Hand-over after the visit to the state rehabilitation institute

The institute fits working-age men who have lost a hand below the elbow, some of them both hands. It will tender for 100 right-side myoelectric arms a year: socket, wrist and a hand with five moving digits, worked by the muscles left in the forearm.

What they need:
- **Fit:** each socket follows the wearer's scan. The reference limb is 74 mm across the elbow's bones and ends 115 mm beyond them. The elbow must still bend.
- **Size:** at most 580 mm from the socket's brim to the longest fingertip. Palm at most 90 mm wide without the thumb.
- **Mass:** at most 1.3 kg with battery.
- **Carrying:** 30 kg on four hooked fingers, and 5 kg in the palm. A straight fingertip and the thumb's tip must each bear 5 kg.
- **Gripping:** 0.45 kg at the index tip and 1.1 kg at the thumb tip. Fingers close fully within 1.2 s.
- **Use without a second hand:** a wearer with no other hand must be able to change grips.
- **Wrist:** turns at least 80 degrees each way, and holds a 5 kg load that hangs 35 mm off the forearm's line.
- **Power:** 7.4 V. Eight hours with about 300 grips, then an overnight charge in place from the institute's 10 V, 1 A adaptors (5.5 x 2.1 mm plug).
- **Environment:** sweat inside, rain outside, on forearm and hand. No immersion.
- **Skin:** all that touches the limb must pass ISO 10993.

The tender is decided largely on price. The ceiling is about €6,000 for a fitted arm, which leaves us some €2,500 to build it. The institute's technicians do the repairs, so a damaged finger must come off by itself with ordinary keys. How and where we make things is up to us.

## Design

**What the loads mean**

Thirty kilograms on four fingers is 74 N each, about 30 mm from the knuckle: 74 × 0.030 = 2.2 N m per finger. Together it is 294 N through the wrist, about 29 mm off its axis, a tilt of 8.5 N m. Five kilograms at 35 mm twists the wrist with 49 × 0.035 = 1.7 N m.

**Design decisions**

1. **Finger motors lie in the palm.** A finger is 17 mm wide with 11.2 mm between its cheeks, so a 12 mm motor doesn't fit inside. Motors in the forearm would need tendons through a turning wrist. In the palm, four motors lie side by side at 19 mm pitch, and the fingers span 3 × 19 + 17 = 74 mm. The motor must be short, 32 mm behind its nose. A 45 mm unit on the index finger would run into the gear block behind it.

2. **Each finger is driven by a screw that locks itself.** A gear train that runs backwards would have to hold 2.2 N m with a drive that peaks near 0.7 N m. An M4 x 0.7 screw has a lead angle of 3.6 degrees, below the 5.7 degrees of friction at 0.1, so it should hold without power or brake.
   - At the 1 A limit: 4 mN m × 16 × 0.8 = 51 mN m. At 35 % screw efficiency this gives 160 N, and about 124 N after the nut's shoe and pins.
   - On a 6.2 mm lever, less 0.04 N m for the return spring, that is 0.73 N m. From straight, the tip curls 1.46 times as fast as the knuckle, so at its very end the effective lever is 84 + 1.46 × 42 = 145 mm and it presses with 5.0 N.
   - The nut's 12 mm take 17.1 turns, or 0.97 s at 17,000 / 16 rpm.
   - The carried load pulls with 2.2 / 0.0058 = 380 N. The thrust bearing is rated 640 N static.

3. **The link only pulls.** A rigid link would send a knock on the finger's back into the screw. A slot lets the finger fold 80 degrees, and a compression spring round the tip's strut opens it again. The spring gives 8.5 N on a straight finger and 14.2 N on a closed one.

4. **A straight finger rests on stops.** With 5 kg at the tip, 49 × 0.072 = 3.5 N m goes into the knuckle's stop, about 660 N on 35 mm², or 19 MPa in nylon. The screw carries none of it.

5. **The thumb has two motors.** A thumb swung by hand would save one, but a wearer without another hand couldn't change grips. Both axes use worms of module 0.4, with a lead angle of 3.2 degrees. Module 0.6 would make it 4.8, close to the 5.7 degrees of friction that lock it, and a thumb that creeps can drop a hot cup.
   - Flexion turns a sector of 72 teeth a circle: 4 mN m × 28 × 0.8 × 72 × 0.31 = 2.0 N m. Even on a 108 mm effective lever the tip gives 18 N. Its 45 degrees take 0.9 s.
   - With 5 kg at the tip, a tooth of the sector bears 49 × 0.108 / 0.0144 = 370 N. That is about 570 MPa at its root, and the hardened steel yields at 1,400.
   - The swing wheel has 42 teeth and peaks at 1.17 N m. It drives through a tolerance ring that slips at 1.3 to 1.9 N m, so a sideways knock spares the teeth.
   - Flexion has no clutch, because it opposes the grip. The thumb carrier is held at both ends, by gear block and hanger.

6. **The wrist is a friction joint.** A seventh motor would add mass, length and cost. Four sprung screws of 110 N clamp two acetal faces of 17 mm mean radius: 440 × 0.017 × 2 × 0.2 = 3.0 N m. The clamp exceeds the 294 N pull, so the pull alone doesn't part the faces. Two bush bores about 20 mm apart take the tilt with 440 N each, a mean of 2 MPa and a peak of 16.

7. **Sockets are sintered from the scan.** Carbon laminate is stiffer, but needs a cast and hand lay-up for every wearer, which the build cost doesn't allow. Both sockets are PA12, 2.5 mm thick. Foam pads 58 mm apart hang the arm behind the 74 mm bones. The inner socket's pores are to be sealed with a lacquer that passes ISO 10993, not yet chosen.

8. **The battery fills the room beyond the limb.** A 74 mm pack lies between the limb's end and the wrist, so it adds no length. A bulkhead keeps sweat from pack and boards, and drains let it out.

9. **One motor size, with two gear ratios, serves six times, and one finger four times.** This keeps the spares list short and the price down. Each finger is a unit on its knuckle carrier, held to the palm plate by two M2 screws. The liner behind the thumb hangs on the palm plate too, by a post between the motors of index and middle finger. Screwed to these two fingers' carriers, it would have to come off with the thumb before either finger.

**Bought parts and wiring**

Gearmotors with encoders, thrust bearings, hinge bushes, tolerance ring, disc springs, pins, screws, electrodes, a 2,200 mAh pack, switch and jack are bought. The harness runs through the hollow wrist to a plug pair. Six flat leads join the motors to the hand board. The jack's plug is the only two-way one, so 10 V can't reach another header.

**Making, at 100 arms a year**

- **Sockets, covers, tray and digit segments:** sintered PA12. Besides the sockets there are ten shapes, too many moulding tools for this volume. Holes stray by 0.25 mm, so M2 screws in covers get 2.6 mm. Digit bores are sintered 0.5 mm small and reamed.
- **Palm plate:** milled 7075. **Knuckle carriers, gear block, thumb carrier and hanger:** milled 6061, with inner corners left round for the cutter.
- **Wrist ring, rotor, collar and hand base:** turned 6061, then milled or drilled.
- **Links and finger struts:** laser-cut phosphor bronze with reamed eyes. **Wrist retainer:** laser-cut 7075.
- **Lead screws:** turned 303 stainless. **Nuts:** milled phosphor bronze.
- **Worms:** hardened 420 stainless. **Wheel and sector:** hobbed 42CrMo4, hardened because teeth without a throat touch the worm at a point.
- **Digit pads:** silicone moulded on cross-drilled aluminium cores, which key it.

**Assembly and service**

1. Build each finger and the thumb as units.
2. Screw palm plate and gear block to the hand base, then fit the fingers.
3. Fit the liner, swing worm and thumb, then that worm's bush and motor.
4. Fit and plug in the hand board. Close the covers and fit the cuff.
5. Build the wrist on its ring and bond it into the outer socket.
6. Join the sockets, with the electrode leads threaded through the bulkhead.
7. Fit lamp, switch and jack. Plug in the tray beside its opening, the battery last, and close the lid.
8. Fit the collar and hand, then the glove. Under it, three radial screws release the hand, and the wrist's friction is then set from the front.

**Check against the brief**

- **Fit and elbow bend:** to be tested on the wearer.
- **Length:** met, 337 + 185 = 522 mm of 580. **Palm:** met, 82 mm of 90.
- **Mass:** planned at 1,000 g. The pieces add up to about 1,135 g, within 1.3 kg either way if the glove stays below 165 g; to be confirmed by weighing.
- **30 kg carried:** to be tested. The screw's bearing works at 60 % of its static rating.
- **5 kg on a straight fingertip:** to be tested; the knuckle's stop sees 19 MPa.
- **5 kg on the thumb tip:** to be tested. The hanger's two M2 screws are prised with about 480 N each, a quarter of what class 10.9 yields at. Sideways the tolerance ring slips at 19 to 34 N, below the 49 N, and the thumb swings to its stop, which is worked out for 100 N. The institute must be asked whether it has to hold 5 kg that way without swinging; if so, the ring must grip harder and the swing's teeth be worked out anew.
- **5 kg in the palm:** to be tested with the wrist.
- **Tip forces:** to be tested. The sums give 5.0 N against 4.4, a thin margin that hangs on the screw's friction and the glove, and 18 N against 10.8.
- **Closing time:** 0.97 s at rated speed; to be tested under load.
- **Wrist travel:** met, 90 degrees each way against 80.
- **Wrist hold:** to be tested. Friction of 0.12 leaves 1.8 N m against 1.7, and 0.1 mm of wear brings that down to 1.6, a miss. The screws must clamp with more than 110 N each; how much more has to be worked out with the disc springs.
- **No second hand:** the motors can change grips unaided, but how two electrodes select them has to be worked out and tried by a wearer. The wrist must be turned by pushing the hand against something, the price of leaving out a motor.
- **Eight hours:** to be tested. Rest current takes 0.15 × 8 = 1.2 of 2.2 Ah.
- **Overnight charge:** to be tested; 2.2 / 0.67 = 3.3 h, plus the taper.
- **Rain and sweat:** forearm to be tested. Missed at the hand, whose digits are unsealed; its board is only lacquered. It needs a closed glove, tight on the wrist collar, since water can pass under the cuff. Its cut, material and thickness have to be worked out, so that it follows the digits without holding them back. Tip force, closing time and spring return must be tested with it on.
- **ISO 10993:** to be tested.
- **Finger repair:** met, once glove, covers and hand board are off. Two M2 screws then free a finger, and it is drawn out forward. Index and middle finger pass above the liner, so thumb and liner stay on.
- **Cost:** not costed; parts and hours must be priced against the €2,500 before the tender. Sintering without tools, the repeated motor and finger, and the unpowered wrist serve it.

Other weak spots: the short motor and the ring's slip torque need their suppliers' confirmation. After a slip, the thumb must find its zero again on its stop. The finger screws and the worms are locked by friction alone. If they creep, the hand can drop a hot cup or a carried load, so they must be tested to hold when shaken.

The model that follows doesn't have the glove, and must not be released without it.

design.py (build123d, millimetres) builds the pieces and their assembly, and ends with product, the parts list, where each made piece names the folder of its shop programs. Its other words: bodies: what moves as one, the first standing still; joins: how the copies of a body hold; joints: a tree, each at 0 in the pose drawn; stops: copies that meet at the end of a range; loops: pins that close a linkage; couples: gears, screws, belts and cables; springs: their two ends; cables: drawn only; order: each copy with the way it comes from, and how far; show: about six seconds of the product at work; stands: false if it is held, hung or bolted down; mounted: what a wall, door or bench holds; yearly: how many are made in a year; spec: the ratings, loads, sizes and flows of such a product; drives: what moves each axis; tools: tool points with their payload. Part 1 of 4:

FILE: design.py
"""Right below-elbow myoelectric arm: socket, friction wrist and a five-digit hand with six motors.

The arm's frame has x along the wrist axis from the rear edge of the back shell, y toward the thumb and z out of the back of the hand.
A digit's frame has x along the digit from its hinge and z out of its back; it closes by turning about +y.
"""
import functools
import math

from build123d import *


# ---------------------------------------------------------------- pose
ARM_RISE, ARM_HEIGHT, WRIST_ROLL = 52.5, 262.8, 8
FINGER_PITCH, OUTER_KNUCKLE, INNER_KNUCKLE = 19, 98, 101
FINGERS = {  # knuckle x, knuckle y, bend
    "index": (OUTER_KNUCKLE, 1.5 * FINGER_PITCH, 0),
    "middle": (INNER_KNUCKLE, 0.5 * FINGER_PITCH, 78),
    "ring": (INNER_KNUCKLE, -0.5 * FINGER_PITCH, 70),
    "little": (OUTER_KNUCKLE, -1.5 * FINGER_PITCH, 74),
}
THUMB_SWING, THUMB_RISE = 16, 47  # from the palm's plane, and from the wrist axis
FINGER_RANGE, WRIST_RANGE, SWING_RANGE, THUMB_RANGE = 90, 90, (-10, 80), (-20, 25)

# ---------------------------------------------------------------- fits and threads
PRESS, RUN = 0.02, 0.03  # reamers under and over a dowel's size
NYLON_PRESS, REAMING_STOCK = PRESS + 0.01, 0.5  # nylon closes a little behind the reamer; the digits' bores are sintered so much smaller than that
HINGE_PIN, CRANK_PIN, LINK_PIN = 3, 3, 2
BUSH_D, BUSH_LENGTH, BUSH_FLANGE, BUSH_PLAY, FLANGE_ROOM = 4.5, 3, (7.5, 0.75), 0.2, 8.6  # the hinges' flanged bushes
PITCH = {2: 0.4, 2.5: 0.45, 3: 0.5, 4: 0.7}
CLEAR = {2: 2.2, 2.5: 2.7, 3: 3.2}
COARSE_CLEAR, HEAD_ROOM = {2: 2.6, 2.5: 3.1, 4: 4.8}, 4.4  # in sintered covers, whose holes stray by 0.25; round an M2 head
LEAD_IN = 0.3
SINK = 2.24  # ISO 10642 head, in diameters

# ---------------------------------------------------------------- sockets
# Rows: x, half width, low, high, fullness above and below, widest line, lean of the lower half.
SOCKET_WALL, SOCKET_END, BLEND = 2.5, -34.5, 8
SOCKET_ROWS = [
    (-320, 43, -22, 110, 2.8, 2.4, 21, 0),
    (-300, 42.8, -24.5, 103, 2.8, 2.4, 19, 0),
    (-280, 42.5, -27, 92.5, 2.8, 2.35, 17, 0),
    (-266, 42.2, -28.7, 78.5, 2.6, 2.3, 16, 0),
    (-252, 41.9, -30.2, 62, 2.35, 2.3, 14.5, 0),
    (-242, 41.6, -31.2, 56.8, 2.3, 2.3, 13, 0),
    (-230, 41.3, -32.5, 54.7, 2.25, 2.25, 11.5, 0),
    (-205, 40.5, -35.5, 51.3, 2.2, 2.2, 8, 0),
    (-180, 39.5, -37.3, 47.8, 2.2, 2.2, 5.5, 0),
    (-140, 37, -36.5, 43.1, 2.15, 2.15, 3.5, 0),
    (-100, 34, -34, 38.2, 2.1, 2.1, 2, 0),
    (-75, 32, -32, 34.8, 2.1, 2.1, 1.5, 0),
    (-52, 29.6, -29.8, 31.2, 2, 2, 0.5, 0),
    (SOCKET_END, 27.5, -27.5, 27.8, 2, 2, 0, 0),
]
SOCKET_TRIM = [(-236, 59.5), (-252, 58), (-269, 55.5), (-287, 50), (-303, 44), (-312, 36), (-314, 26), (-305, 5), (-291, -13), (-279, -31)]
LINER_WALL = 2.5
LINER_ROWS = [  # the wings stand 63 to 67 apart where the upper arm passes
    (-340, 33, -24, 112, 2.8, 2.4, 23, 0),
    (-321, 37.5, -15.5, 106, 2.8, 2.5, 21, 0),
    (-311, 39.2, -12, 103, 2.8, 2.6, 20, 0),
    (-296, 39.8, -20.5, 97, 2.8, 2.4, 18.5, 0),
    (-280, 39.6, -24, 87.5, 2.8, 2.35, 17, 0),
    (-266, 38.8, -25, 72.5, 2.6, 2.25, 16, 0),
    (-248, 36.8, -25.2, 53.5, 2.3, 2.15, 13.5, 0),
    (-225, 35, -25.2, 47.8, 2.2, 2.15, 11, 0),
    (-202, 30, -21, 40, 2.1, 2.1, 9.5, 0),
]
LINER_DOME, VENT_AT = 30, (-171, 9.5, 0)
WING_PAD, WING_PAD_AT, WING_PAD_TURN, WING_LAND = (32, 16, 5), (-316, 109), 42, 1.5  # x and angle from the underside
LINER_TRIM = [(-245, 59), (-266, 62.5), (-286, 65.5), (-305, 68), (-315, 66.5), (-326, 57), (-335, 42), (-337, 25), (-332, 9), (-323, -8), (-317, -22)]
BRIM_ROLL = [(-240, 55), (-266, 58.5), (-286, 61), (-305, 63), (-313, 61.5), (-322, 54), (-330, 41), (-332, 26), (-327, 11), (-319, -5), (-311, -24)]  # where the brim's rolled edge begins
BRIM_PROUD, BRIM_BLEND = 1, 2
BLISTER_AT, BLISTER_TURN = (-238, 22, 36.5), -9
BLISTER_ROWS = [(-16, 16, -9, 9.6, 3.4, 3.4, 0, 0), (18, 16, -9, 8.4, 3.4, 3.4, 0, 0)]
BLISTER_ENDS = (12, 18)
ELECTRODE, ELECTRODE_RIM, ELECTRODE_FRAME = (27, 18, 9.5), 1.2, (3.4, 5.2)  # the frame's margin and height
RIM_MARGIN, FRAME_PLAY = 2.4, 0.3  # the rim's width round the electrode, and the electrode's room in its frame
ELECTRODE_ANGLE, ELECTRODE_PROUD, ELECTRODE_LAND = 102, 3, 0.5  # from the underside; its face stands so far inside the wall, and so far above its mound
SEAL_CORD, SEAL_GLAND, SEAL_WIDTH = 1.5, 1.2, 1.9
SEAL_LEAD_IN, SEAL_LEAD_ANGLE, SEAL_LEAD_R = 1.3, 20, 0.3  # the frame's mouth is wider than the free O-ring (ISO 3601-2)
GLAND_START = ELECTRODE_RIM + SEAL_LEAD_IN
SPOT_FACE, INSERT_AT, INSERT_HOLE = 0.6, 2.1, 4.6  # depths under a socket screw's head
SOCKET_SCREWS = [(-252, 54), (-252, -54), (-226, 180), (-244, 0)]  # x, angle from the underside
BAY_AT, BAY_TILT = (-115, -42), 3
BAY_PAD = [(0, 93, 41, 6), (-3, 101, 44, 9), (-8, 118, 47, 14), (-15, 138, 48, 20), (-26, 146, 44, 20)]  # depth, length, width, corner
BAY_HOLLOW, LID_BOSS = [(-3.5, 93, 39, 7), (-8, 108, 42, 12), (-15, 130, 43, 18), (-26, 134, 39, 18)], (8, 8.5)
LID, LID_SCREW = (92, 40, 3), 42.5
BATTERY, FOAM, FOAM_SEAT = (74, 32, 21), 3, 0.5
TRAY, TRAY_WALL, TRAY_FLOOR, TRAY_EAR, TRAY_POST = (77.4, 35.4, 24), 1.2, 1.5, (90, 14, 1.5), 4.5
LEAD_WINDOW, LEAD_WINDOW_Y = (5, 16, 18), 5  # the pack's lead leaves the tray's end here
SWITCH_AT, SWITCH_HOLE, SWITCH_PANEL = (-122, 8, -37), (19.4, 13.2), 2
JACK_AT, JACK_PANEL, JACK_D, JACK_NUT = (-88, 6, -34.5), 4, 8, (13, 4)
LAMP_AT, LAMP, LAMP_BEZEL, LAMP_SUNK = (-73, -112), (5, 8), (7, 1.2), 0.6  # the charging lamp: x and angle from the underside, its body and bezel
BULKHEAD, BULKHEAD_T = -167, 1.4  # shuts the boards and the pack off from the room between the sockets
GROMMETS, GROMMET_HOLE, GROMMET_FLANGE = [(-13, 8), (-13, -13)], 6, (8.5, 1)  # the electrodes' leads pass it here, plug first
DRAINS, DRAIN_D, WEEP_AT, WEEP_D = (-15, -90, -160), 4, (-51, -25), 2.5  # angles from the underside, on the side toward the body

# ---------------------------------------------------------------- wrist
COLLAR_D, COLLAR_REAR, COLLAR_FRONT, COLLAR_BORE = 55, -32.6, -15.5, 45
KEYS = {1: 13, -1: 11}  # widths on the back and on the palm side: unequal, so that the hand goes on one way only
KEY_PLAY, KEY_END, KEYWAY_END = 0.03, -10, -9.7
COLLAR_SCREW_X, COLLAR_SCREWS = -26.5, [22.5 + 45 * k for k in range(8)]
HAND_SCREW_X, HAND_SCREWS = -7.5, [46 + 120 * k for k in range(3)]
HAND_SCREW_SHANK = 8 - 3 * 3 / 8  # an M3 x 8 set screw less its cone
CUFF_ROWS = [(-15.3, 26.5, -26.5, 26.5, 2, 2, 0, 0), (-13.8, 27.5, -27.2, 27.2, 2, 2, 0, 0), (-8, 28.7, -26.8, 26.8, 2.15, 2.15, 0, 0), (-0.1, 30.5, -26.2, 26.2, 2.4, 2.4, 0, 0)]
CUFF_SPOT, CUFF_SPOT_FLOOR = 6.4, 26.6  # the recess round each hand screw
RING_SEAT, RING_REAR, RING_WEB, RING_FACE = 50, -49, -39, -33  # the ring's bonding face
RING_HUB, RING_HUB_END, RING_HOLLOW = 37, -59, 46  # the hub has a bush in each end, and the pair takes the hand's tilt
FRICTION_D, FRICTION_T, WRIST_BUSH_D, WRIST_BUSH_LENGTH, STEM_D = 38, 1, 33, 7, 30
STEM_HOLLOW, STEM_FLOOR, STEM_LIP, STEM_MOUTH = 27.8, -35, 3, 19  # the lip stiffens the stem's end and guides the retainer's screws
WIRE_BORE, WIRE_PITCH, WIRE_FLANGE = 14, 1, 16  # the wrist connector's halves screw in on M14 x 1, whose core passes their leads' plugs
SOCKET_SHANK, PLUG_SHANK = 9, 4  # the plug ends 5 short of the chassis, for its leads to turn
HUB_D, HUB_FRONT, NOSE_D, NOSE_FRONT, ROTOR_HOLLOW, ROTOR_FLOOR = 50, -22.5, 40, -3.5, 35, -29
ROTOR_REAR, RETAINER_FACE, WEAR_GAP = RING_FACE + FRICTION_T, RING_HUB_END - FRICTION_T, 0.4
STEM_END = RETAINER_FACE + WEAR_GAP
RETAINER_T, RETAINER_BORE, RETAINER_SCREW_R = 4, 18, 12.2
DISC, DISCS, DISC_CONE, DISC_SQUEEZE = (3.2, 8, 0.4), 9, 0.2, 0.75  # a stack of disc springs gives 110 N at this squeeze, a turn and a half of its screw
STACK = DISCS * (DISC[2] + DISC_CONE) - DISC_SQUEEZE
STOP_PIN, STOP_R, STOP_SLOT, STOP_DEPTH, STOP_PIN_DEPTH, COVER_TAPPED = 4, 21.5, 4.4, 3, 7.2, 4.6
VEE_FLOOR, VEE_ROOT = 0.6, 37.6  # the groove that takes the hand screws' cones
BASE_D, BASE_STEP_D, BASE_FACE, BASE_FLOOR = 48, 42, 6, -3
BASE_WINDOW, BASE_WINDOWS = 10, [(13.3, 2.5), (-13.3, 2.5)]  # for lightness

# ---------------------------------------------------------------- palm
SHELL_WALL, PARTING, GROOVE_DEPTH = 2, -5, 0.7
HAND_ROWS = [
    (0.1, 31, -26.7, 26.2, 2.4, 2.4, 0, 0),
    (3.5, 33.8, -28.6, 26.1, 2.6, 2.9, 1, 0.05),
    (9, 36, -29, 25.7, 2.9, 3.3, 2, 0.1),
    (20, 38, -28.5, 25, 3.1, 3.2, 2, 0.12),
    (32, 39.4, -27.7, 24.3, 3.2, 3, 2, 0.13),
    (50, 40.2, -26.8, 23, 3.3, 2.8, 2, 0.14),
    (72, 40.3, -26.5, 20.5, 3.4, 2.8, 2, 0.14),
]
SHELL_ROWS = HAND_ROWS + [(88, 40, -26, 17.8, 3.9, 2.8, 2, 0.14), (104, 38.9, -26, 14.3, 4, 2.8, 2, 0.14)]
PALM_ROWS = HAND_ROWS + [(79, 40.2, -26.2, 19.5, 3.4, 2.8, 2, 0.14), (84, 40.1, -24, 18.5, 3.5, 2.8, 2, 0.12), (87.5, 40, -17, 18, 3.5, 3, 2, 0.05)]
HEEL, HEEL_SPAN = (0, 0, 0, 0.02, 0.08, 0.14, 0.18, 0.18, 0.15, 0.1), (16, 76)  # the palm swells on the little finger's side, between these angles
PALM_ROWS = [(*row, heel) for row, heel in zip(PALM_ROWS, HEEL)]
SHELL_EDGE = [(89, -42), (95.5, -37), (98.7, -29), (100.7, -16), (102.2, 4), (101.7, 23), (99.5, 35), (93, 42)]
GROOVES = [(41, 18.3, 62, 8.5), (41, -18.3, 62, 8.5), (65, 0, 14, 16)]  # x, y, length, width
EMBLEM_AT, EMBLEM_TILT, LENS_D, LENS_FLANGE, BEZEL_D = (51, 0, 23), 5, 19, 21.2, 23.5
SHELL_SCREWS = [(3.5, 0, BASE_STEP_D / 2, 22.5), (71.5, 34.5, 10, 12.5), (71.5, -34.5, 10, 12.5)]  # x, y, foot and top of the boss
THUMB_NOTCH = (14, 56, 9)  # from x, to x, from y
GRIP_AT, GRIP_TILT, GRIP = (44, -9, -24.4), (-10, -2), (40, 27, 1.5)

PLATE_LOW, PLATE_SEAT, PLATE_TOP, POST_TOP, POST_D = 6.2, 7, 10, 12, 4.5
PLATE_EDGE = [(BASE_FACE, 23), (16, 25.5), (28, 25.5), (56, 37), (87.5, 37), (87.5, 21), (90.5, 17)]
LEAD_BUSH_AT, LEAD_BUSH_D = (83.1, -0.75), 3.2  # the thumb's lead comes up here
LEAD_WAY = (6.4, 2.4)  # in its bush, for the flat lead's 6 x 1.2
PLATE_WINDOWS = [(22.5, 0, 6.5, 26, 3.2), (41, -3, 18, 26, 4), (LEAD_BUSH_AT[0] + 3.9, LEAD_BUSH_AT[1], 15, LEAD_BUSH_D, 1.59)]  # x, y, length, width, corner
FOOT, FOOT_SCREWS, FOOT_DOWEL = (5, 28, 18), [(9, 14), (-9, 14)], (0, 12)  # thickness, width, top
SEAT_REAR, SEAT_CORNER = 52, 3.2

# ---------------------------------------------------------------- drives
MOTOR_D, MOTOR_LENGTH, MOTOR_NOSE, NOSE_THREAD, NOSE_PITCH = 12, 32, 3.2, 10, 0.75  # a short unit for hands: motor 20, encoder 2, head 13 with its nose
TANG, TANG_LENGTH, SLOT_DEPTH, TAIL_GAP = 1.5, 1.8, 1.8, 0.2
NOSE_TAPPED, NOSE_DRILLED = 4.4, 5.6
THRUST, PILOT = (4, 9, 4), (3, 8, 3.5)  # bore, outside, width: thrust ball bearings F4-9M, on the lead screws and behind the worms, and F3-8M in front of the worms
WASHER_GRIP = 0.005  # their shaft washers sit on k5
SHOULDER_D, SCREW_COLLAR, SCREW_TAIL_D, SCREW_FLOAT = 5, (7.4, 1.1), 5, 0.1
CARRIER_REAR, CARRIER_HEEL, CARRIER_STEP, CARRIER_WIDTH, CARRIER_HEIGHT = -41, -29, -10.3, 17, 14
NOSE_WIDTH, NOSE_R, NOSE_UNDER, STRUT_SLOT, SLOT_FLOOR = 10.6, 8, 3.1, 2, -2
CHAMBER, CHAMBER_WIDTH, CHAMBER_CORNER, JOURNAL_END, JOURNAL_DRILLED = (-29.6, -7.6), 6.5, 2.1, -5.2, -4.2
TRACK, TRACK_WIDTH, TRACK_DEPTH = (-30.8, -8.2), 8.8, 2  # the nut's shoe runs here, under the palm plate
CARRIER_TOP_SCREWS, CARRIER_LOW_SCREWS = [(-34, 6), (-14, -6.2)], [(-34, 6), (-34, -6)]
THRUST_DEPTH = 10
THRUST_X = CARRIER_REAR + THRUST_DEPTH
LEAD_D, LEAD, LEAD_RUN = 4, 0.7, (-28.8, -8.2)
NUT, NUT_WIDTH, NUT_THREAD, NUT_RELIEF, NUT_PIN, NUT_FORK = (-5.6, 2.4), 6.4, 4.5, 4.2, -6.5, 1.8
SHOE, SHOE_WIDTH, SHOE_PLAY = (-7.4, 2.4), 8.5, 0.04
CRANK, LINK_LENGTH, LINK_T, LINK_WIDTH, EYE_R, CRANK_EYE_R = (6, -6), 17, 1.5, 2.5, 2.3, 2.8
FOLD, FOLD_SLOT = 11, 2.2  # the link's slot lets a finger that is struck on its back fold by 80 degrees
STRUT_FOOT, STRUT_HEAD = (3.9, 3.9), (3.9, -3.9)
STRUT_SHOULDER, STRUT_WINGS, STRUT_PILOT = 33, (1.6, 6.8), (19, 4.5)  # the spring's seat, from the foot; where its pilot begins, and how wide it grows
MODULE, WORM_D, WORM_LENGTH, WORM_NECK, BACKLASH, GEAR_WIDTH = 0.4, 7.2, 9, 5.4, 0.03, 4
WORM_SPAN, SWING_SPAN, WORM_ROOM, END_FLOAT = (8.5, 6), (5.5, 5), 8.6, 0.1  # from a worm's middle to its rear and its front bearing; its bore
WORM_BUSH, WORM_BUSH_RELIEF, PILOT_BUSH = 4.3, (5, 2), (3, 5, 3)  # the journals' bushes: the rear one's length, and its relief round the tang's slot; the front one
WHEEL_TEETH, SECTOR_TEETH = 42, 72
SECTOR_SPAN = [-90 + teeth * 360 / SECTOR_TEETH for teeth in (-6.5, 7.5)]  # fourteen teeth
WORM_LEAD, HELIX = math.pi * MODULE, math.degrees(math.atan(MODULE / WORM_D))
WORM_SEAT = MOTOR_NOSE + WORM_BUSH + THRUST[2]
WORM_NOSE, SWING_NOSE = WORM_SPAN[0] + WORM_SEAT, SWING_SPAN[0] + WORM_SEAT
WASHER_ROOM, REAMER_ROOM = 0.5, 0.6
SWING_AXIS, WHEEL_X, WHEEL_STUB, STUB_END, WHEEL_BOSS = (20, -17), 12.5, 6, 6.6, (14.6, 1.1)
CLUTCH_RING, CLUTCH_GRIP, STOP_FLANGE = (10, 11.5, 4), 0.06, 23  # the room for the tolerance ring in the swing wheel: bore, outside, width; its oversize on each; the carrier's flange that ends the swing
SWING_WORM_Z = SWING_AXIS[1] + (WORM_D + MODULE * WHEEL_TEETH) / 2
BLOCK_FRONT, BLOCK_WEB, BLOCK_SIDE, BLOCK_UNDER, BLOCK_LEDGE, WHEEL_ROOM = 19, 10.3, 31.5, -11.4, -11.2, 19
BLOCK_SCREWS, BLOCK_DOWEL, BLOCK_TOP_SCREWS = [(-8, -15.5), (4.5, -16)], (11, -14), [(16.2, 8), (16.2, 21)]
STUB_BUSH, HANGER_BUSH = (WHEEL_STUB, 8, 4), (14, 16, 6)  # bore, outside, length
THUMB_X, THUMB_R = 27, (WORM_D + MODULE * SECTOR_TEETH) / 2
BARREL_D, BARREL_FRONT, BARREL_REAR, SECTOR_SLOT, SLOT_SAW, SLOT_LOW = 15, 19, 41, 4.4, 63, 3.3
FLANGE_FACE = WHEEL_X + GEAR_WIDTH / 2 + WHEEL_BOSS[1] + 0.1
JOURNAL_D, GREASE_HOLES, GREASE_D = HANGER_BUSH[0] - 0.04, (THUMB_X - 7.5, THUMB_X + 7.5), 4  # they also take off the feather edges at the slot's ends
HANGER_X, HANGER_T, HANGER_D, HANGER_STEM = BARREL_REAR + 0.2, 10, 20, 6
HANGER_SCREWS = [(HANGER_X + 2.3, FINGER_PITCH), (HANGER_X + HANGER_T - 2.3, FINGER_PITCH)]
CARRIER_TAPPED, BLOCK_TAPPED, HANGER_TAPPED = 3.8, 5.2, 5.7
PALM_SCREWS = [(3, 0, -BASE_STEP_D / 2, -25), (INNER_KNUCKLE - 34, 3.5, -7, -12), (OUTER_KNUCKLE - 34, -22.5, -7, -12)]  # x, y, foot and top of the boss
LINER_SCREWS, LINER_T, LINER_PLAY = [(29, FINGER_PITCH), (36.5, FINGER_PITCH)], 1.2, 0.2  # the knuckle carriers slide out forward so far above it
LINER_POST = (26, 39.5, 5.6)  # from x, to x, width: it stands between the motors of index and middle finger

# ---------------------------------------------------------------- digits
DIGIT_WIDTH, FORK_GAP, EDGE_R, CEILING = 17, 11.2, 3.8, 6.6
TONGUE = 10.3  # a tip has 0.7 of side play, and 0.2 if both sintered sizes stray against it
SEGMENT, KNUCKLE_R, MIDDLE_R = 42, 8.5, 8
BACK_SCREW, BACK_SCREW_Z, TIP_SCREW = 21.5, KNUCKLE_R - 0.15, 19
ANCHOR_AT, ANCHOR_SLANT, ANCHOR_WIDTH = (12, 1.8), 11, 9  # the spring's seat, which that screw holds
ANCHOR_FLOOR, ANCHOR_CUP, ANCHOR_HOLE, ANCHOR_TAIL = 1.5, (7, 1), 5.2, (11.5, 4.3)
ANCHOR_WINDOW = (23.5, 0, 11, 7, 2)  # the seat is drawn up to its screw through this
BACK_STOP, STOP_GAP = 4.9, 0.05  # the tip's heel meets the first segment's back so far behind their hinge
TIP_ROWS = [(3, 8.5, -8, 8, 4.5, 4.5, -1, 0), (12, 8.3, -8.2, 8, 4.2, 3.8, -1, 0), (24, 8, -8.6, 7.3, 3.6, 3, -1, 0), (33, 7.6, -8.3, 6, 3, 2.6, -1, 0)]
TIP_DOME, FINGER_PAD = 9, (-7, 14.5)  # the pad's ends from its screw
CORE_WIDTH, CORE_T, CORE_SUNK, CORE_TAPPED, CORE_KEY = 7, 5, 3.5, 3.3, 2
FINGER_CORE, THUMB_CORE = ((-5, 19), (4, 10, 15.5)), ((-6, 9), (-3, 6))  # ends, and the cross holes that the silicone fills
PAD_SCREW_HEAD = 8.7  # over the pad's seat
THUMB_SEGMENT, THUMB_BASE_R, THUMB_JOINT_R, THUMB_BOSS, THUMB_BOSS_HEIGHT = 26, 10.5, 9, 9, 1
THUMB_RIB, THUMB_RIB_HEIGHT = [(THUMB_SEGMENT, 0, 3.6), (10, 1.8, 5)], 0.5  # it widens from the boss toward the palm
THUMB_TIP_ROWS = [
    (3, 8.5, -4.5, 9.8, 3.6, 3.6, 2, 0),
    (9, 8.8, -5.5, 11, 3.4, 3, 1.5, 0),
    (15, 9.2, -8.5, 10, 3.2, 2.8, 0, 0),
    (24, 9.4, -10.8, 6.4, 3, 2.6, -2, 0),
    (32, 8.6, -10.6, 3.8, 2.8, 2.5, -2.5, 0),
]
THUMB_DOME, THUMB_PAD_AT, THUMB_PAD_TILT, THUMB_PAD = 9, (22.5, -2.5), 25, (-14, 11)
THUMB_FOOT, THUMB_HEAD, SECTOR_PIN = (1.1, 5.4), (-1.4, -6.3), (9.8, -5)
TIP_PINS = [((0, 0), HINGE_PIN), (STRUT_HEAD, LINK_PIN)]
THUMB_TIP_PINS = [((0, 0), HINGE_PIN), (THUMB_HEAD, LINK_PIN)]
SPRING_D, SPRING_WIRE, SPRING_GAP = 6.6, 0.7, 0.1  # its bore passes the strut's eye
FINGER_SPRING = (16, 36)  # active coils and free length: 8.5 N on a straight finger and 14.2 on a closed one

# ---------------------------------------------------------------- boards
BOARD_T, BOARD_CORNER = 1.2, 1
HAND_BOARD, HAND_BOARD_HOLES = (54, 0, 44, 55), [(43, 24.5), (43, -24.5), (72, 22), (72, -22)]
CHARGE_BOARD, CHARGE_BOARD_HOLES = (16, 0, 38, 35), [(13, 13.5), (23, -13.5)]
SIGNAL_BOARD, SIGNAL_BOARD_HOLES = (-24, 0, 24, 34), [(-17, 13.5), (-31, -13.5)]
FAMILIES = {"JST SH": (1, 3, 2.6, 1.7, 2.9), "Molex Pico-Lock": (1.5, 5.25, 3.3, 2.8, 2)}  # pitch, width over the pins, front, back, height
CONNECTORS = {  # board, family, ways, x, y, turn
    "index": ("hand", "JST SH", 6, 35.4, 22.4, -90),
    "middle": ("hand", "JST SH", 6, 35.4, 12.5, -90),
    "ring": ("hand", "JST SH", 6, 35.4, -12.5, -90),
    "little": ("hand", "JST SH", 6, 35.4, -22.4, -90),
    "swing": ("hand", "JST SH", 6, 56, -24.1, 0),
    "thumb": ("hand", "JST SH", 6, 72.6, 0, 90),
    "hand power": ("hand", "Molex Pico-Lock", 6, 35.9, 0, -90),
    "arm power": ("charge", "Molex Pico-Lock", 6, 31.1, -3, 90),
    "switch": ("charge", "Molex Pico-Lock", 4, 31.1, 10.8, 90),
    "lamp": ("charge", "JST SH", 3, 31.6, -14, 90),
    "battery": ("charge", "Molex Pico-Lock", 8, 0.9, -7.4, -90),
    "jack": ("charge", "JST SH", 2, 0.4, 13, -90),  # the only one of two ways, so that the adaptor's 10 V mate with no other header
    "link out": ("charge", "JST SH", 4, 0.4, 5.6, -90),
    "link in": ("signal", "JST SH", 4, -15.4, 5.6, 90),
    "outer electrode": ("signal", "JST SH", 3, -32.6, -5, -90),
    "inner electrode": ("signal", "JST SH", 3, -32.6, 12.5, -90),
}

X, Y, Z = Vector(1, 0, 0), Vector(0, 1, 0), Vector(0, 0, 1)
LOW, HIGH = (Align.CENTER, Align.CENTER, Align.MIN), (Align.CENTER, Align.CENTER, Align.MAX)
UPRIGHT = Plane((0, 0, 0), X, Y)  # the sockets' rows rise toward the thumb side
BAY = Pos(*BAY_AT) * Rot(0, 0, BAY_TILT) * Rot(90, 0, 0)
SENSOR_SITES = [Pos(*BLISTER_AT[:2], 0) * Rot(0, 0, BLISTER_TURN) * Rot(turn, 0, 0) for turn in (0, 180)]
EMBLEM = Pos(*EMBLEM_AT) * Rot(0, EMBLEM_TILT, 0)
GRIP_SEAT = Pos(*GRIP_AT) * Rot(*GRIP_TILT, 0) * Rot(180, 0, 0)
FINGER_PAD_SEAT = Pos(TIP_SCREW, 0, -1)
THUMB_PAD_SEAT = Pos(THUMB_PAD_AT[0], 0, THUMB_PAD_AT[1]) * Rot(0, -THUMB_PAD_TILT, 0)


# ================================================================ sculpted bodies
def on_row(row, angle):
    """A point of a superellipse across x, so many degrees round from its underside. Fullness 2 is an ellipse, 4 nearly square."""
    x, half, low, high, above, below, mid, lean, *heel = row
    across, up = math.sin(math.radians(angle)), -math.cos(math.radians(angle))
    n = above if up > 0 else below
    r = (abs(across) ** n + abs(up) ** n) ** (-1 / n)
    if heel and HEEL_SPAN[0] < 360 - angle < HEEL_SPAN[1]:
        r *= 1 + heel[0] * math.sin(math.pi * (360 - angle - HEEL_SPAN[0]) / (HEEL_SPAN[1] - HEEL_SPAN[0])) ** 2
    depth = high - mid if up > 0 else (mid - low) * (1 + lean * r * across)
    return Vector(x, half * r * across, mid + depth * r * up)


def section(row):
    return Wire([Edge.make_spline([on_row(row, 360 * k / 32) for k in range(32)], periodic=True, parameters=list(range(33)))])


def evened(rows, count):
    """Rows at even steps, on curves that pass through the given ones without overshoot."""
    steps = [math.hypot(b[0] - a[0], max(abs(v - u) for u, v in zip(a[1:4], b[1:4]))) for a, b in zip(rows, rows[1:])]
    rates = [[(v - u) / h for u, v in zip(a, b)] for a, b, h in zip(rows, rows[1:], steps)]
    slopes = [rates[0], *([2 * p * q / (p + q) if p * q > 0 else 0 for p, q in zip(a, b)] for a, b in zip(rates, rates[1:])), rates[-1]]
    out = []
    for i in range(count):
        s, k = i * sum(steps) / (count - 1), 0
        while k < len(steps) - 1 and s > steps[k]:
            s, k = s - steps[k], k + 1
        t, h = s / steps[k], steps[k]
        weights = ((1 + 2 * t) * (1 - t) ** 2, t * (1 - t) ** 2 * h, t * t * (3 - 2 * t), t * t * (t - 1) * h)
        out.append(tuple(sum(w * v for w, v in zip(weights, values)) for values in zip(rows[k], slopes[k], rows[k + 1], slopes[k + 1])))
    return out


def inset(rows, wall, past=(0, 0)):
    """The rows of the room behind a wall, run on past the two ends."""
    out = []
    for k, row in enumerate(rows):
        a, b = rows[max(k - 1, 0)], rows[min(k + 1, len(rows) - 1)]
        half, low, high = (wall * min(math.hypot(1, (b[i] - a[i]) / (b[0] - a[0])), 1.6) for i in (1, 2, 3))
        out.append((row[0] - past[0] * (k == 0) + past[1] * (k == len(rows) - 1), row[1] - half, row[2] + low, row[3] - high, *row[4:]))
    return out


def dome(row, depth):
    """Rows that round the body off beyond this one."""
    x, half, low, high, above, below, mid, lean = row
    shares = [(math.sin(math.radians(a)), math.cos(math.radians(a))) for a in (18, 36, 52, 66, 76, 84)]
    return [(x + depth * s, half * c, mid + (low - mid) * c, mid + (high - mid) * c, 2 + (above - 2) * c, 2 + (below - 2) * c, mid, lean) for s, c in shares]


def body(rows, count=24, at=Plane.XY):
    return Solid.make_loft([at * section(row) for row in evened(rows, count)])


def on_socket(rows, x, angle):
    """The plane that touches a socket at x, so many degrees round from its underside."""
    fine = evened(rows, 600)
    k = min(range(600), key=lambda i: abs(fine[i][0] - x))
    spot = lambda i, a: UPRIGHT.from_local_coords(on_row(fine[i], a))
    here = spot(k, -angle)
    return Plane(here, z_dir=(spot(k, 2 - angle) - spot(k, -2 - angle)).cross(spot(k + 4, -angle) - spot(k - 4, -angle)))


# ================================================================ features
def side(y=0):
    """A sketch plane with x to the right and z up; it extrudes toward -y."""
    return Plane.XZ.offset(-y)


def block(x, y, z, mode=Mode.ADD):
    with Locations((sum(x) / 2, sum(y) / 2, sum(z) / 2)):
        Box(abs(x[1] - x[0]), abs(y[1] - y[0]), abs(z[1] - z[0]), mode=mode)


def rod(at, along, d, length, mode=Mode.ADD):
    with Locations(Plane(at, z_dir=along)):
        Cylinder(d / 2, length, align=LOW, mode=mode)


def bore(at, along, d, depth):
    rod(at, along, d, depth, Mode.SUBTRACT)


def drilled(at, along, d, depth):
    """A blind hole that ends in the point of a 140 degree drill."""
    bore(at, along, d, depth)
    with Locations(Plane(Vector(at) + Vector(along) * depth, z_dir=along)):
        Cone(d / 2, 0, d / 2 * math.tan(math.radians(20)), align=LOW, mode=Mode.SUBTRACT)


def tapped(at, along, size, depth):
    bore(at, along, size, depth)
    drilled(at, along, size - PITCH[size], depth + 2 * PITCH[size])


def sunk(at, along, size, depth, clear=CLEAR):
    """A clearance hole with its countersink."""
    bore(at, along, clear[size], depth)
    with Locations(Plane(at, z_dir=along)):
        Cone(SINK * size / 2, 0, SINK * size / 2, align=LOW, mode=Mode.SUBTRACT)


def lead_in(at, along, d):
    with Locations(Plane(at, z_dir=along)):
        Cone(d / 2 + LEAD_IN, 0, d / 2 + LEAD_IN, align=LOW, mode=Mode.SUBTRACT)


def cross_hole(at, d, *mouths):
    """A hole along y, with a lead-in on each of these faces."""
    bore((at[0], -15, at[1]), Y, d, 30)
    for y in mouths:
        lead_in((at[0], y, at[1]), Y * -math.copysign(1, y), d)


def outline(points, plane=Plane.XY):
    return plane * Face(Wire.make_polygon(points))


def rounded(x, y, length, width, corner):
    with BuildSketch() as sketch:
        with Locations((x, y)):
            RectangleRounded(length, width, corner)
    return sketch.sketch


def turned(profile):
    """Revolves (x, diameter) points about x."""
    revolve(outline([(x, d / 2) for x, d in profile]), Axis.X)


def rim(circles):
    """The outline round a ring of circles (x, y, r) that are listed anticlockwise."""
    tangents = []
    for (x0, y0, r0), (x1, y1, r1) in zip(circles, circles[1:] + circles[:1]):
        tangents.append(math.atan2(y1 - y0, x1 - x0) - math.acos((r0 - r1) / math.hypot(x1 - x0, y1 - y0)))
    spot = lambda c, a: Vector(c[0] + c[2] * math.cos(a), c[1] + c[2] * math.sin(a))
    edges = []
    for k, circle in enumerate(circles):
        a, b = tangents[k - 1], tangents[k]
        edges.append(Edge.make_three_point_arc(spot(circle, a), spot(circle, a + (b - a) % math.tau / 2), spot(circle, b)))
        edges.append(Edge.make_line(spot(circle, b), spot(circles[(k + 1) % len(circles)], b)))
    return Face(Wire(edges))


def radial(x, angle, r):
    """A point so many degrees round the wrist from the back of the hand, and the way inward from it."""
    out = Vector(0, -math.sin(math.radians(angle)), math.cos(math.radians(angle)))
    return X * x + out * r, -out


def bent(point, angle):
    """A point (x, z) of a segment that has closed by this angle."""
    c, s = math.cos(math.radians(angle)), math.sin(math.radians(angle))
    return point[0] * c + point[1] * s, point[1] * c - point[0] * s


def polar(r, angle):
    return r * math.cos(math.radians(angle)), r * math.sin(math.radians(angle))


# ================================================================ sockets
@functools.cache
def socket_screw_seats():
    return [on_socket(SOCKET_ROWS, x, angle).offset(-SPOT_FACE) for x, angle in SOCKET_SCREWS]


@functools.cache
def electrode_seats():
    """Each lies square to the limb's wall, under its blister, and faces away from the limb."""
    walls = [on_socket(inset(LINER_ROWS, LINER_WALL), BLISTER_AT[0], way * ELECTRODE_ANGLE).offset(-ELECTRODE_PROUD) for way in (1, -1)]
    along = Vector(polar(1, BLISTER_TURN))
    return [Location(Plane(wall.origin, along - wall.z_dir * along.dot(wall.z_dir), wall.z_dir)) for wall in walls]


@functools.cache
def lamp_seat():
    return on_socket(SOCKET_ROWS, *LAMP_AT).offset(-LAMP_SUNK)


def blisters(wall):
    """The swellings over the two electrodes."""
    rows = inset(BLISTER_ROWS, wall)
    pebble = body(dome(rows[0], wall - BLISTER_ENDS[0])[::-1] + rows + dome(rows[-1], BLISTER_ENDS[1] - wall))
    return [place * Pos(0, 0, BLISTER_AT[2]) * pebble for place in SENSOR_SITES]


@functools.cache
def socket_room(gap=0):
    return body(inset(SOCKET_ROWS, SOCKET_WALL + gap, (1, 1)), 30, UPRIGHT)


def bay_loft(rows):
    with BuildPart() as part:
        for depth, length, width, corner in rows:
            with BuildSketch(Plane(BAY).offset(depth)):
                RectangleRounded(length, width, corner)
        loft()
    return part.part


def make_outer_socket():
    # sintered nylon under gloss lacquer
    with BuildPart() as room:
        add(bay_loft(BAY_HOLLOW))
        block((BULKHEAD - 40, BULKHEAD + BULKHEAD_T / 2), (-60, 60), (-50, 50), Mode.SUBTRACT)
        add(socket_room())
        for x in (-LID_SCREW, LID_SCREW):
            bore((BAY * Pos(x, 0, 0)).position, -Plane(BAY).z_dir, *LID_BOSS)
        block((RING_REAR - 1, 0), (-50, 50), (-50, 50), Mode.SUBTRACT)
        block((BULKHEAD, BULKHEAD + BULKHEAD_T), (-60, 60), (-50, 50), Mode.SUBTRACT)
        add(blisters(SOCKET_WALL))
        bore(JACK_AT, Z, JACK_NUT[0] + 6, JACK_PANEL + JACK_NUT[1] - 1)
    with BuildPart() as switch_seat:  # flat seats for the switch and the jack
        with BuildSketch(Plane.XY.offset(SWITCH_AT[2])):
            with Locations(SWITCH_AT[:2]):
                RectangleRounded(SWITCH_HOLE[0] + 8, SWITCH_HOLE[1] + 7, 4)
        extrude(amount=12, taper=-20)
    with BuildPart() as jack_seat:
        with Locations(JACK_AT):
            Cone(6.5, 11, 10, align=LOW)
    with BuildPart() as part:
        add(body(SOCKET_ROWS, 30, UPRIGHT))
        for swelling, blend in (*[(blister, BLEND) for blister in blisters(0)], (bay_loft(BAY_PAD), BLEND), (switch_seat.part, 2), (jack_seat.part, 2)):
            add(swelling)
            fillet(part.edges(Select.NEW), blend)
        add(room.part, mode=Mode.SUBTRACT)
        with Locations(SWITCH_AT):
            Box(*SWITCH_HOLE, 10, align=LOW, mode=Mode.SUBTRACT)
            with Locations((0, 0, SWITCH_PANEL)):
                Box(SWITCH_HOLE[0] + 3, SWITCH_HOLE[1], 6, align=LOW, mode=Mode.SUBTRACT)
        bore(JACK_AT, Z, JACK_D + 0.5, 10)
        with BuildSketch(Plane(JACK_AT).offset(JACK_PANEL)):  # holds the jack's nut
            RegularPolygon(JACK_NUT[0] / 2 + 0.25, 6, major_radius=False)
        extrude(amount=8, mode=Mode.SUBTRACT)
        bore(lamp_seat().origin, lamp_seat().z_dir, LAMP_BEZEL[0] + 0.6, 3)
        bore(lamp_seat().origin, -lamp_seat().z_dir, LAMP[0] + 0.3, 4)
        for spot in GROMMETS:
            bore((BULKHEAD, *spot), X, GROMMET_HOLE, BULKHEAD_T)
        for angle in DRAINS:  # sweat, rain and the limb's air leave at the bulkhead's foot
            wall = on_socket(SOCKET_ROWS, BULKHEAD - DRAIN_D / 2, angle)
            out = Vector(0, wall.z_dir.Y, wall.z_dir.Z).normalized()
            bore(Vector(BULKHEAD - DRAIN_D / 2 + 0.2, wall.origin.Y, wall.origin.Z) - out * (SOCKET_WALL + 1), out, DRAIN_D, 14)
        weep = on_socket(SOCKET_ROWS, *WEEP_AT)  # for what gets past the lid or the jack
        bore(weep.offset(1).origin, -weep.z_dir, WEEP_D, SOCKET_WALL + 2)
        bore((RING_REAR - 3, 0, 0), X, RING_SEAT + 0.5, 30)
        with BuildSketch():  # the trim line round the elbow
            with BuildLine():
                Spline(*SOCKET_TRIM)
                Polyline(SOCKET_TRIM[-1], (-350, -60), (-350, 120), (SOCKET_TRIM[0][0], 120), SOCKET_TRIM[0])
            make_face()
        extrude(amount=60, both=True, mode=Mode.SUBTRACT)
        for seat in socket_screw_seats():
            bore(seat.origin, seat.z_dir, 8.4, 3)
            bore(seat.origin, -seat.z_dir, COARSE_CLEAR[4], 4)
        with BuildSketch(Plane(BAY)):  # the tray's opening
            RectangleRounded(TRAY[0] + 0.6, TRAY[1] + 0.6, 2.8)
        extrude(amount=-TRAY[2], mode=Mode.SUBTRACT)
        with BuildSketch(Plane(BAY)):
            RectangleRounded(TRAY_EAR[0] + 0.6, TRAY_EAR[1] + 0.6, 3.3)
        extrude(amount=-TRAY_EAR[2], mode=Mode.SUBTRACT)
        for x in (-LID_SCREW, LID_SCREW):
            bore((BAY * Pos(x, 0, 0)).position, -Plane(BAY).z_dir, 3.5, 7)
    return part.part


def round_electrode(margin):
    return rounded(0, 0, ELECTRODE[0] + 2 * margin, ELECTRODE[1] + 2 * margin, 3 + margin)


@functools.cache
def electrode_pocket():
    """Stepped for the electrode's rim, its O-ring and its body."""
    mouth = SEAL_GLAND + SEAL_LEAD_IN * math.tan(math.radians(SEAL_LEAD_ANGLE))
    with BuildPart() as part:
        for margin, top in ((RIM_MARGIN + FRAME_PLAY, ELECTRODE_RIM), (SEAL_GLAND, GLAND_START + SEAL_WIDTH), (FRAME_PLAY, 12)):
            extrude(Pos(0, 0, top) * round_electrode(margin), -top - 1)
        extrude(Pos(0, 0, ELECTRODE_RIM) * round_electrode(mouth), SEAL_LEAD_IN, taper=SEAL_LEAD_ANGLE)
        level = lambda z: part.edges().filter_by_position(Axis.Z, z - 0.01, z + 0.01)
        fillet([*level(GLAND_START), *min(Wire.combine(level(ELECTRODE_RIM)), key=lambda wire: wire.length).edges()], SEAL_LEAD_R)
    return part.part


@functools.cache
def wing_pad_seats():
    """The two lands behind and above the elbow's bones, facing the limb."""
    x, angle = WING_PAD_AT
    walls = [on_socket(inset(LINER_ROWS, LINER_WALL), x, way * angle).offset(-WING_LAND) for way in (1, -1)]
    along = Vector(polar(1, WING_PAD_TURN))
    return [Location(Plane(wall.origin, along - wall.z_dir * along.dot(wall.z_dir), -wall.z_dir)) for wall in walls]


def round_wing_pad(margin):
    return rounded(0, 0, WING_PAD[0] + 2 * margin, WING_PAD[1] + 2 * margin, 7 + margin)


def make_wing_pad():  # closed-cell foam; the pair stands 58 apart behind bones that are 74 wide, and hangs the arm on them
    with BuildPart() as part:
        extrude(round_wing_pad(0), WING_PAD[2])
    return part.part


def make_inner_socket():
    # thin sintered nylon, sealed and padded
    hollow = inset(LINER_ROWS, LINER_WALL, (1, 0))
    with BuildPart() as bosses:  # the inserts lie outside the limb's smooth face
        for seat in socket_screw_seats():
            rod(seat.origin, -seat.z_dir, 10, INSERT_AT + INSERT_HOLE)
        add(socket_room(0.1), mode=Mode.INTERSECT)
    with BuildPart() as room:  # pads and electrodes lie on low mounds, so that no edge meets the skin
        add(body(hollow + dome(hollow[-1], LINER_DOME - LINER_WALL), 30, UPRIGHT))
        for seat in wing_pad_seats():
            extrude(seat * round_wing_pad(0.5), -4, taper=-45, mode=Mode.SUBTRACT)
        for seat in electrode_seats():
            extrude(seat * Pos(0, 0, ELECTRODE_LAND) * round_electrode(ELECTRODE_FRAME[0] + 0.1), 7, taper=-68, mode=Mode.SUBTRACT)
    with BuildPart() as roll:
        add(body(inset(LINER_ROWS, -BRIM_PROUD), 30, UPRIGHT))
        with BuildSketch():
            with BuildLine():
                Spline(*BRIM_ROLL)
                Polyline(BRIM_ROLL[-1], (-180, -60), (-180, BRIM_ROLL[0][1]), BRIM_ROLL[0])
            make_face()
        extrude(amount=60, both=True, mode=Mode.SUBTRACT)
        fillet(roll.edges(Select.NEW), BRIM_BLEND)
    with BuildPart() as part:
        add(body(LINER_ROWS + dome(LINER_ROWS[-1], LINER_DOME), 30, UPRIGHT))
        add(roll.part)
        add(room.part, mode=Mode.SUBTRACT)
        with BuildSketch():  # the brim, whose wings grip above the elbow
            with BuildLine():
                Spline(*LINER_TRIM)
                Polyline(LINER_TRIM[-1], (-350, -60), (-350, 120), (LINER_TRIM[0][0], 120), LINER_TRIM[0])
            make_face()
        extrude(amount=60, both=True, mode=Mode.SUBTRACT)
        fillet(part.edges(Select.NEW), 1)
        add(bosses.part)
        for seat in socket_screw_seats():
            bore(seat.origin, -seat.z_dir, 5, INSERT_AT + INSERT_HOLE)
        for seat in electrode_seats():  # frames, one with the wall all round
            extrude(seat * Pos(0, 0, ELECTRODE_RIM) * round_electrode(ELECTRODE_FRAME[0]), ELECTRODE_FRAME[1] - ELECTRODE_RIM)
            add(seat * electrode_pocket(), mode=Mode.SUBTRACT)
            land = min(part.faces().filter_by(Plane(seat)), key=lambda face: face.distance_to((seat * Pos(0, 0, -50)).position))
            fillet(land.inner_wires()[0].edges(), 0.5)
        rod(VENT_AT, -X, 14, 3)  # as the limb goes in, air leaves through a membrane and the outer socket's drains
        bore(VENT_AT, -X, 5, 12)
    return part.part


def make_battery_tray():
    length, width, depth = TRAY
    with BuildPart() as part:
        with BuildSketch():
            RectangleRounded(length, width, 2.5)
        extrude(amount=-depth)
        with BuildSketch():
            RectangleRounded(*TRAY_EAR[:2], 3)
        extrude(amount=-TRAY_EAR[2])
        for x, y in CHARGE_BOARD_HOLES + SIGNAL_BOARD_HOLES:
            rod((x, -y, -depth), -Z, 6, TRAY_POST)
            bore((x, -y, -depth), -Z, 3, TRAY_POST)
        with BuildSketch():
            RectangleRounded(length - 2 * TRAY_WALL, width - 2 * TRAY_WALL, 1)
        extrude(amount=TRAY_FLOOR - depth, mode=Mode.SUBTRACT)
        with Locations((-length / 2, LEAD_WINDOW_Y, -depth)):  # open through wall and floor, so that the lead bends clear of the pouch
            Box(2 * LEAD_WINDOW[0], *LEAD_WINDOW[1:], align=LOW, mode=Mode.SUBTRACT)
        for x in (-LID_SCREW, LID_SCREW):
            bore((x, 0, 0), -Z, COARSE_CLEAR[2.5], 3)
    return part.part


def make_battery_lid():
    with BuildPart() as part:
        with BuildSketch():
            RectangleRounded(*LID[:2], 5.5)
        extrude(amount=LID[2])
        fillet(part.edges().group_by(Axis.Z)[-1], 1)
        extrude(rounded(0, 0, BATTERY[0] - 10, BATTERY[1] - 4, 4), FOAM_SEAT, mode=Mode.SUBTRACT)  # the foam is squeezed by a third
        for x in (-LID_SCREW, LID_SCREW):
            sunk((x, 0, LID[2]), -Z, 2.5, LID[2], COARSE_CLEAR)
    return part.part

def make_battery_foam():
    with BuildPart() as part:
        with BuildSketch():
            RectangleRounded(BATTERY[0] - 12, BATTERY[1] - 6, 3)
        extrude(amount=-FOAM)
    return part.part


# ================================================================ wrist
RING_OUTSIDE = [(RING_HUB_END, RING_HUB), (RING_REAR, RING_HUB), (RING_REAR, RING_SEAT - 1.6), (RING_REAR + 0.8, RING_SEAT), (SOCKET_END, RING_SEAT), (SOCKET_END, COLLAR_D - 1), (RING_FACE - 0.3, COLLAR_D - 1), (RING_FACE, COLLAR_D - 1.6)]
RING_INSIDE = [(RING_HUB_END, WRIST_BUSH_D + 0.8), (RING_HUB_END + 0.4, WRIST_BUSH_D), (RING_FACE - 0.4, WRIST_BUSH_D), (RING_FACE, WRIST_BUSH_D + 0.8)]
BUSH_END = RING_FACE - WRIST_BUSH_LENGTH
BUSH_OUTSIDE = [(BUSH_END, WRIST_BUSH_D - 0.6), (BUSH_END + 0.5, WRIST_BUSH_D + 0.06), (RING_FACE, WRIST_BUSH_D + 0.06), (RING_FACE, FRICTION_D), (ROTOR_REAR, FRICTION_D)]
BUSH_INSIDE = [(BUSH_END, STEM_D), (ROTOR_REAR - 0.5, STEM_D), (ROTOR_REAR, STEM_D + 1)]
ROTOR_OUTSIDE = [(STEM_END, STEM_D - 0.7), (STEM_END + 0.3, STEM_D - 0.08), (ROTOR_REAR, STEM_D - 0.08), (ROTOR_REAR, HUB_D - 0.7), (ROTOR_REAR + 0.3, HUB_D - 0.06), (HUB_FRONT - 0.5, HUB_D - 0.06), (HUB_FRONT, HUB_D - 1), (HUB_FRONT, NOSE_D - 0.05), (NOSE_FRONT - 0.7, NOSE_D - 0.05), (NOSE_FRONT, NOSE_D - 1.4)]
VEE_FLANK = (NOSE_D - 0.05 - VEE_ROOT) / 2
ROTOR_VEE = [(HAND_SCREW_X + way * (VEE_FLOOR / 2 + rise), VEE_ROOT + 2 * rise) for way, rise in ((-1, VEE_FLANK), (-1, 0), (1, 0), (1, VEE_FLANK))]
STEM_INSIDE = [(STEM_END, STEM_MOUTH), (STEM_END + STEM_LIP, STEM_MOUTH), (STEM_END + STEM_LIP, STEM_HOLLOW), (STEM_FLOOR, STEM_HOLLOW)]
ROTOR_INSIDE = [(STEM_FLOOR, WIRE_BORE), (ROTOR_FLOOR - 0.4, WIRE_BORE), (ROTOR_FLOOR, WIRE_BORE + 0.8), (ROTOR_FLOOR, ROTOR_HOLLOW), (NOSE_FRONT - 0.3, ROTOR_HOLLOW), (NOSE_FRONT, ROTOR_HOLLOW + 0.6)]
COLLAR_OUTSIDE = [(COLLAR_REAR, COLLAR_D - 1), (COLLAR_REAR + 0.5, COLLAR_D), (KEY_END - 0.4, COLLAR_D), (KEY_END, COLLAR_D - 0.8)]
COLLAR_INSIDE = [(COLLAR_REAR, HUB_D + 0.8), (COLLAR_REAR + 0.4, HUB_D), (HUB_FRONT, HUB_D), (HUB_FRONT, COLLAR_BORE), (KEY_END, COLLAR_BORE)]
BASE_OUTSIDE = [(COLLAR_FRONT, BASE_D - 0.8), (COLLAR_FRONT + 0.4, BASE_D), (-1, BASE_D), (-0.5, BASE_D - 1), (-0.5, BASE_STEP_D), (BASE_FACE - 0.3, BASE_STEP_D), (BASE_FACE, BASE_STEP_D - 0.6)]
BASE_INSIDE = [(COLLAR_FRONT, NOSE_D + 1.2), (COLLAR_FRONT + 0.6, NOSE_D), (BASE_FLOOR, NOSE_D), (BASE_FLOOR, WIRE_BORE + 0.8), (BASE_FLOOR + 0.4, WIRE_BORE), (BASE_FACE, WIRE_BORE)]
RETAINER_SCREWS = [polar(RETAINER_SCREW_R, 45 + 90 * k) for k in range(4)]


def stop_slot_outline():
    """The stop pin runs in this slot."""
    with BuildSketch() as sketch:
        with BuildLine():
            arc = CenterArc((0, 0), STOP_R, 90 - WRIST_RANGE, 2 * WRIST_RANGE)
        SlotArc(arc, STOP_SLOT)
    return sketch.sketch


def make_wrist_ring():
    with BuildPart() as part:
        turned(RING_OUTSIDE + RING_INSIDE[::-1])
        with BuildSketch(Plane.YZ.offset(RING_REAR)):
            Circle(RING_HOLLOW / 2)
            Circle(RING_HUB / 2, mode=Mode.SUBTRACT)
        extrude(amount=RING_WEB - RING_REAR, mode=Mode.SUBTRACT)
        extrude(Plane.YZ.offset(RING_FACE) * stop_slot_outline(), STOP_DEPTH, dir=-X, mode=Mode.SUBTRACT)
    return part.part


def make_friction_bush():
    with BuildPart() as part:
        turned(BUSH_OUTSIDE + BUSH_INSIDE[::-1])
    return part.part


def make_wrist_retainer():  # it stands clear of the stem, and four sprung screws draw it on to the rear bush's flange
    with BuildPart() as part:
        Cylinder(FRICTION_D / 2, RETAINER_T, align=LOW)
        Hole(RETAINER_BORE / 2)
        with Locations(*RETAINER_SCREWS):
            Hole(3 / 2)  # M3
    return part.part


def make_wrist_rotor():
    with BuildPart() as part:
        turned(ROTOR_OUTSIDE[:-2] + ROTOR_VEE + ROTOR_OUTSIDE[-2:] + ROTOR_INSIDE[::-1] + STEM_INSIDE[::-1])
        for angle in COLLAR_SCREWS:
            bore(*radial(COLLAR_SCREW_X, angle, HUB_D / 2), 3, 9)
        for y, z in RETAINER_SCREWS:
            bore((STEM_END, y, z), X, CLEAR[3], ROTOR_FLOOR - STEM_END)
        drilled((ROTOR_REAR, 0, STOP_R), X, STOP_PIN - PRESS, STOP_PIN_DEPTH)
        lead_in((ROTOR_REAR, 0, STOP_R), X, STOP_PIN - PRESS)
    return part.part


def make_wrist_collar():
    with BuildPart() as part:
        turned(COLLAR_OUTSIDE + COLLAR_INSIDE[::-1])
        for up, width in KEYS.items():  # two keys are left standing
            for way in (1, -1):
                block((COLLAR_FRONT, 0), (way * (width / 2 - KEY_PLAY), way * 30), (0, up * 30), Mode.SUBTRACT)
        for angle in COLLAR_SCREWS:
            bore(*radial(COLLAR_SCREW_X, angle, COLLAR_D / 2), CLEAR[3], 4)
    return part.part


def make_hand_base():
    with BuildPart() as part:
        turned(BASE_OUTSIDE + BASE_INSIDE[::-1])
        for up, width in KEYS.items():
            block((COLLAR_FRONT, KEYWAY_END), (-width / 2, width / 2), (0, up * 30), Mode.SUBTRACT)
        for angle in HAND_SCREWS:
            bore(*radial(HAND_SCREW_X, angle, BASE_D / 2), 3, 5)
        for y, z in FOOT_SCREWS + BLOCK_SCREWS:
            bore((BASE_FACE, y, z), -X, 3, BASE_FACE - BASE_FLOOR)
        for y, z in BASE_WINDOWS:
            bore((BASE_FACE, y, z), -X, BASE_WINDOW, BASE_FACE - BASE_FLOOR)
        for y, z in (FOOT_DOWEL, BLOCK_DOWEL):
            bore((BASE_FACE, y, z), -X, HINGE_PIN - PRESS, BASE_FACE - BASE_FLOOR)
            lead_in((BASE_FACE, y, z), -X, HINGE_PIN)
        tapped(SHELL_SCREWS[0][:3], -Z, 2, COVER_TAPPED)
        tapped(PALM_SCREWS[0][:3], Z, 2, COVER_TAPPED)
    return part.part


def make_wrist_cuff():
    with BuildPart() as part:
        add(body(CUFF_ROWS, 12))
        bore((COLLAR_FRONT, 0, 0), X, BASE_D + 0.6, 20)
        for up, width in KEYS.items():
            block((COLLAR_FRONT, KEY_END + 0.4), (-width / 2 - 0.3, width / 2 + 0.3), (0, up * 30), Mode.SUBTRACT)
        for angle in HAND_SCREWS:
            bore(*radial(HAND_SCREW_X, angle, 32), 3.4, 10)
            bore(*radial(HAND_SCREW_X, angle, 32), CUFF_SPOT, 32 - CUFF_SPOT_FLOOR)
    return part.part


# ================================================================ covers
def make_back_shell():
    with BuildPart() as grooves:
        with BuildSketch(Plane.XY.offset(12)):
            for x, y, length, width in GROOVES:
                with Locations((x, y)):
                    RectangleRounded(length, width, 2)
        extrude(amount=20)
        add(body(inset(SHELL_ROWS, GROOVE_DEPTH)), mode=Mode.SUBTRACT)
    with BuildPart() as room:
        add(body(inset(SHELL_ROWS, SHELL_WALL, (1, 1))))
        for x, y, foot, _ in SHELL_SCREWS:
            bore((x, y, foot), Z, 6.4, 20)
    with BuildPart() as part:
        add(body(SHELL_ROWS))
        add(grooves.part, mode=Mode.SUBTRACT)
        add(room.part, mode=Mode.SUBTRACT)
        with BuildSketch():  # the edge over the knuckles
            with BuildLine():
                Spline(*SHELL_EDGE)
                Polyline(SHELL_EDGE[-1], (120, 42), (120, -42), SHELL_EDGE[0])
            make_face()
        extrude(amount=40, both=True, mode=Mode.SUBTRACT)
        with BuildSketch(side()) as skirt:
            Polygon((-5, PARTING), (90, PARTING), (99, 8), (110, 8), (110, 40), (-5, 40), align=None)
            fillet(skirt.vertices().group_by(Axis.Y)[0].sort_by(Axis.X)[-1], 8)
        extrude(amount=50, both=True, mode=Mode.INTERSECT)
        with Locations(EMBLEM * Pos(0, 0, 0.5)):
            Cylinder(BEZEL_D / 2, 3.7, align=HIGH)
            Cylinder(LENS_D / 2 + 0.25, 8, mode=Mode.SUBTRACT)
            with Locations((0, 0, -2.4)):
                Cylinder(LENS_FLANGE / 2 + 0.25, 4, align=HIGH, mode=Mode.SUBTRACT)
        for x, y, foot, top in SHELL_SCREWS:
            bore((x, y, foot), Z, COARSE_CLEAR[2], 10)
            bore((x, y, top), Z, HEAD_ROOM, 10)
    return part.part


LENS_PROFILE = [(0, 0), (0, LENS_FLANGE), (1, LENS_FLANGE), (1, LENS_D), (3.1, LENS_D), (3.5, LENS_D - 0.8), (3.5, 0)]


def make_emblem_lens():
    with BuildPart() as part:
        turned(LENS_PROFILE)
    return part.part
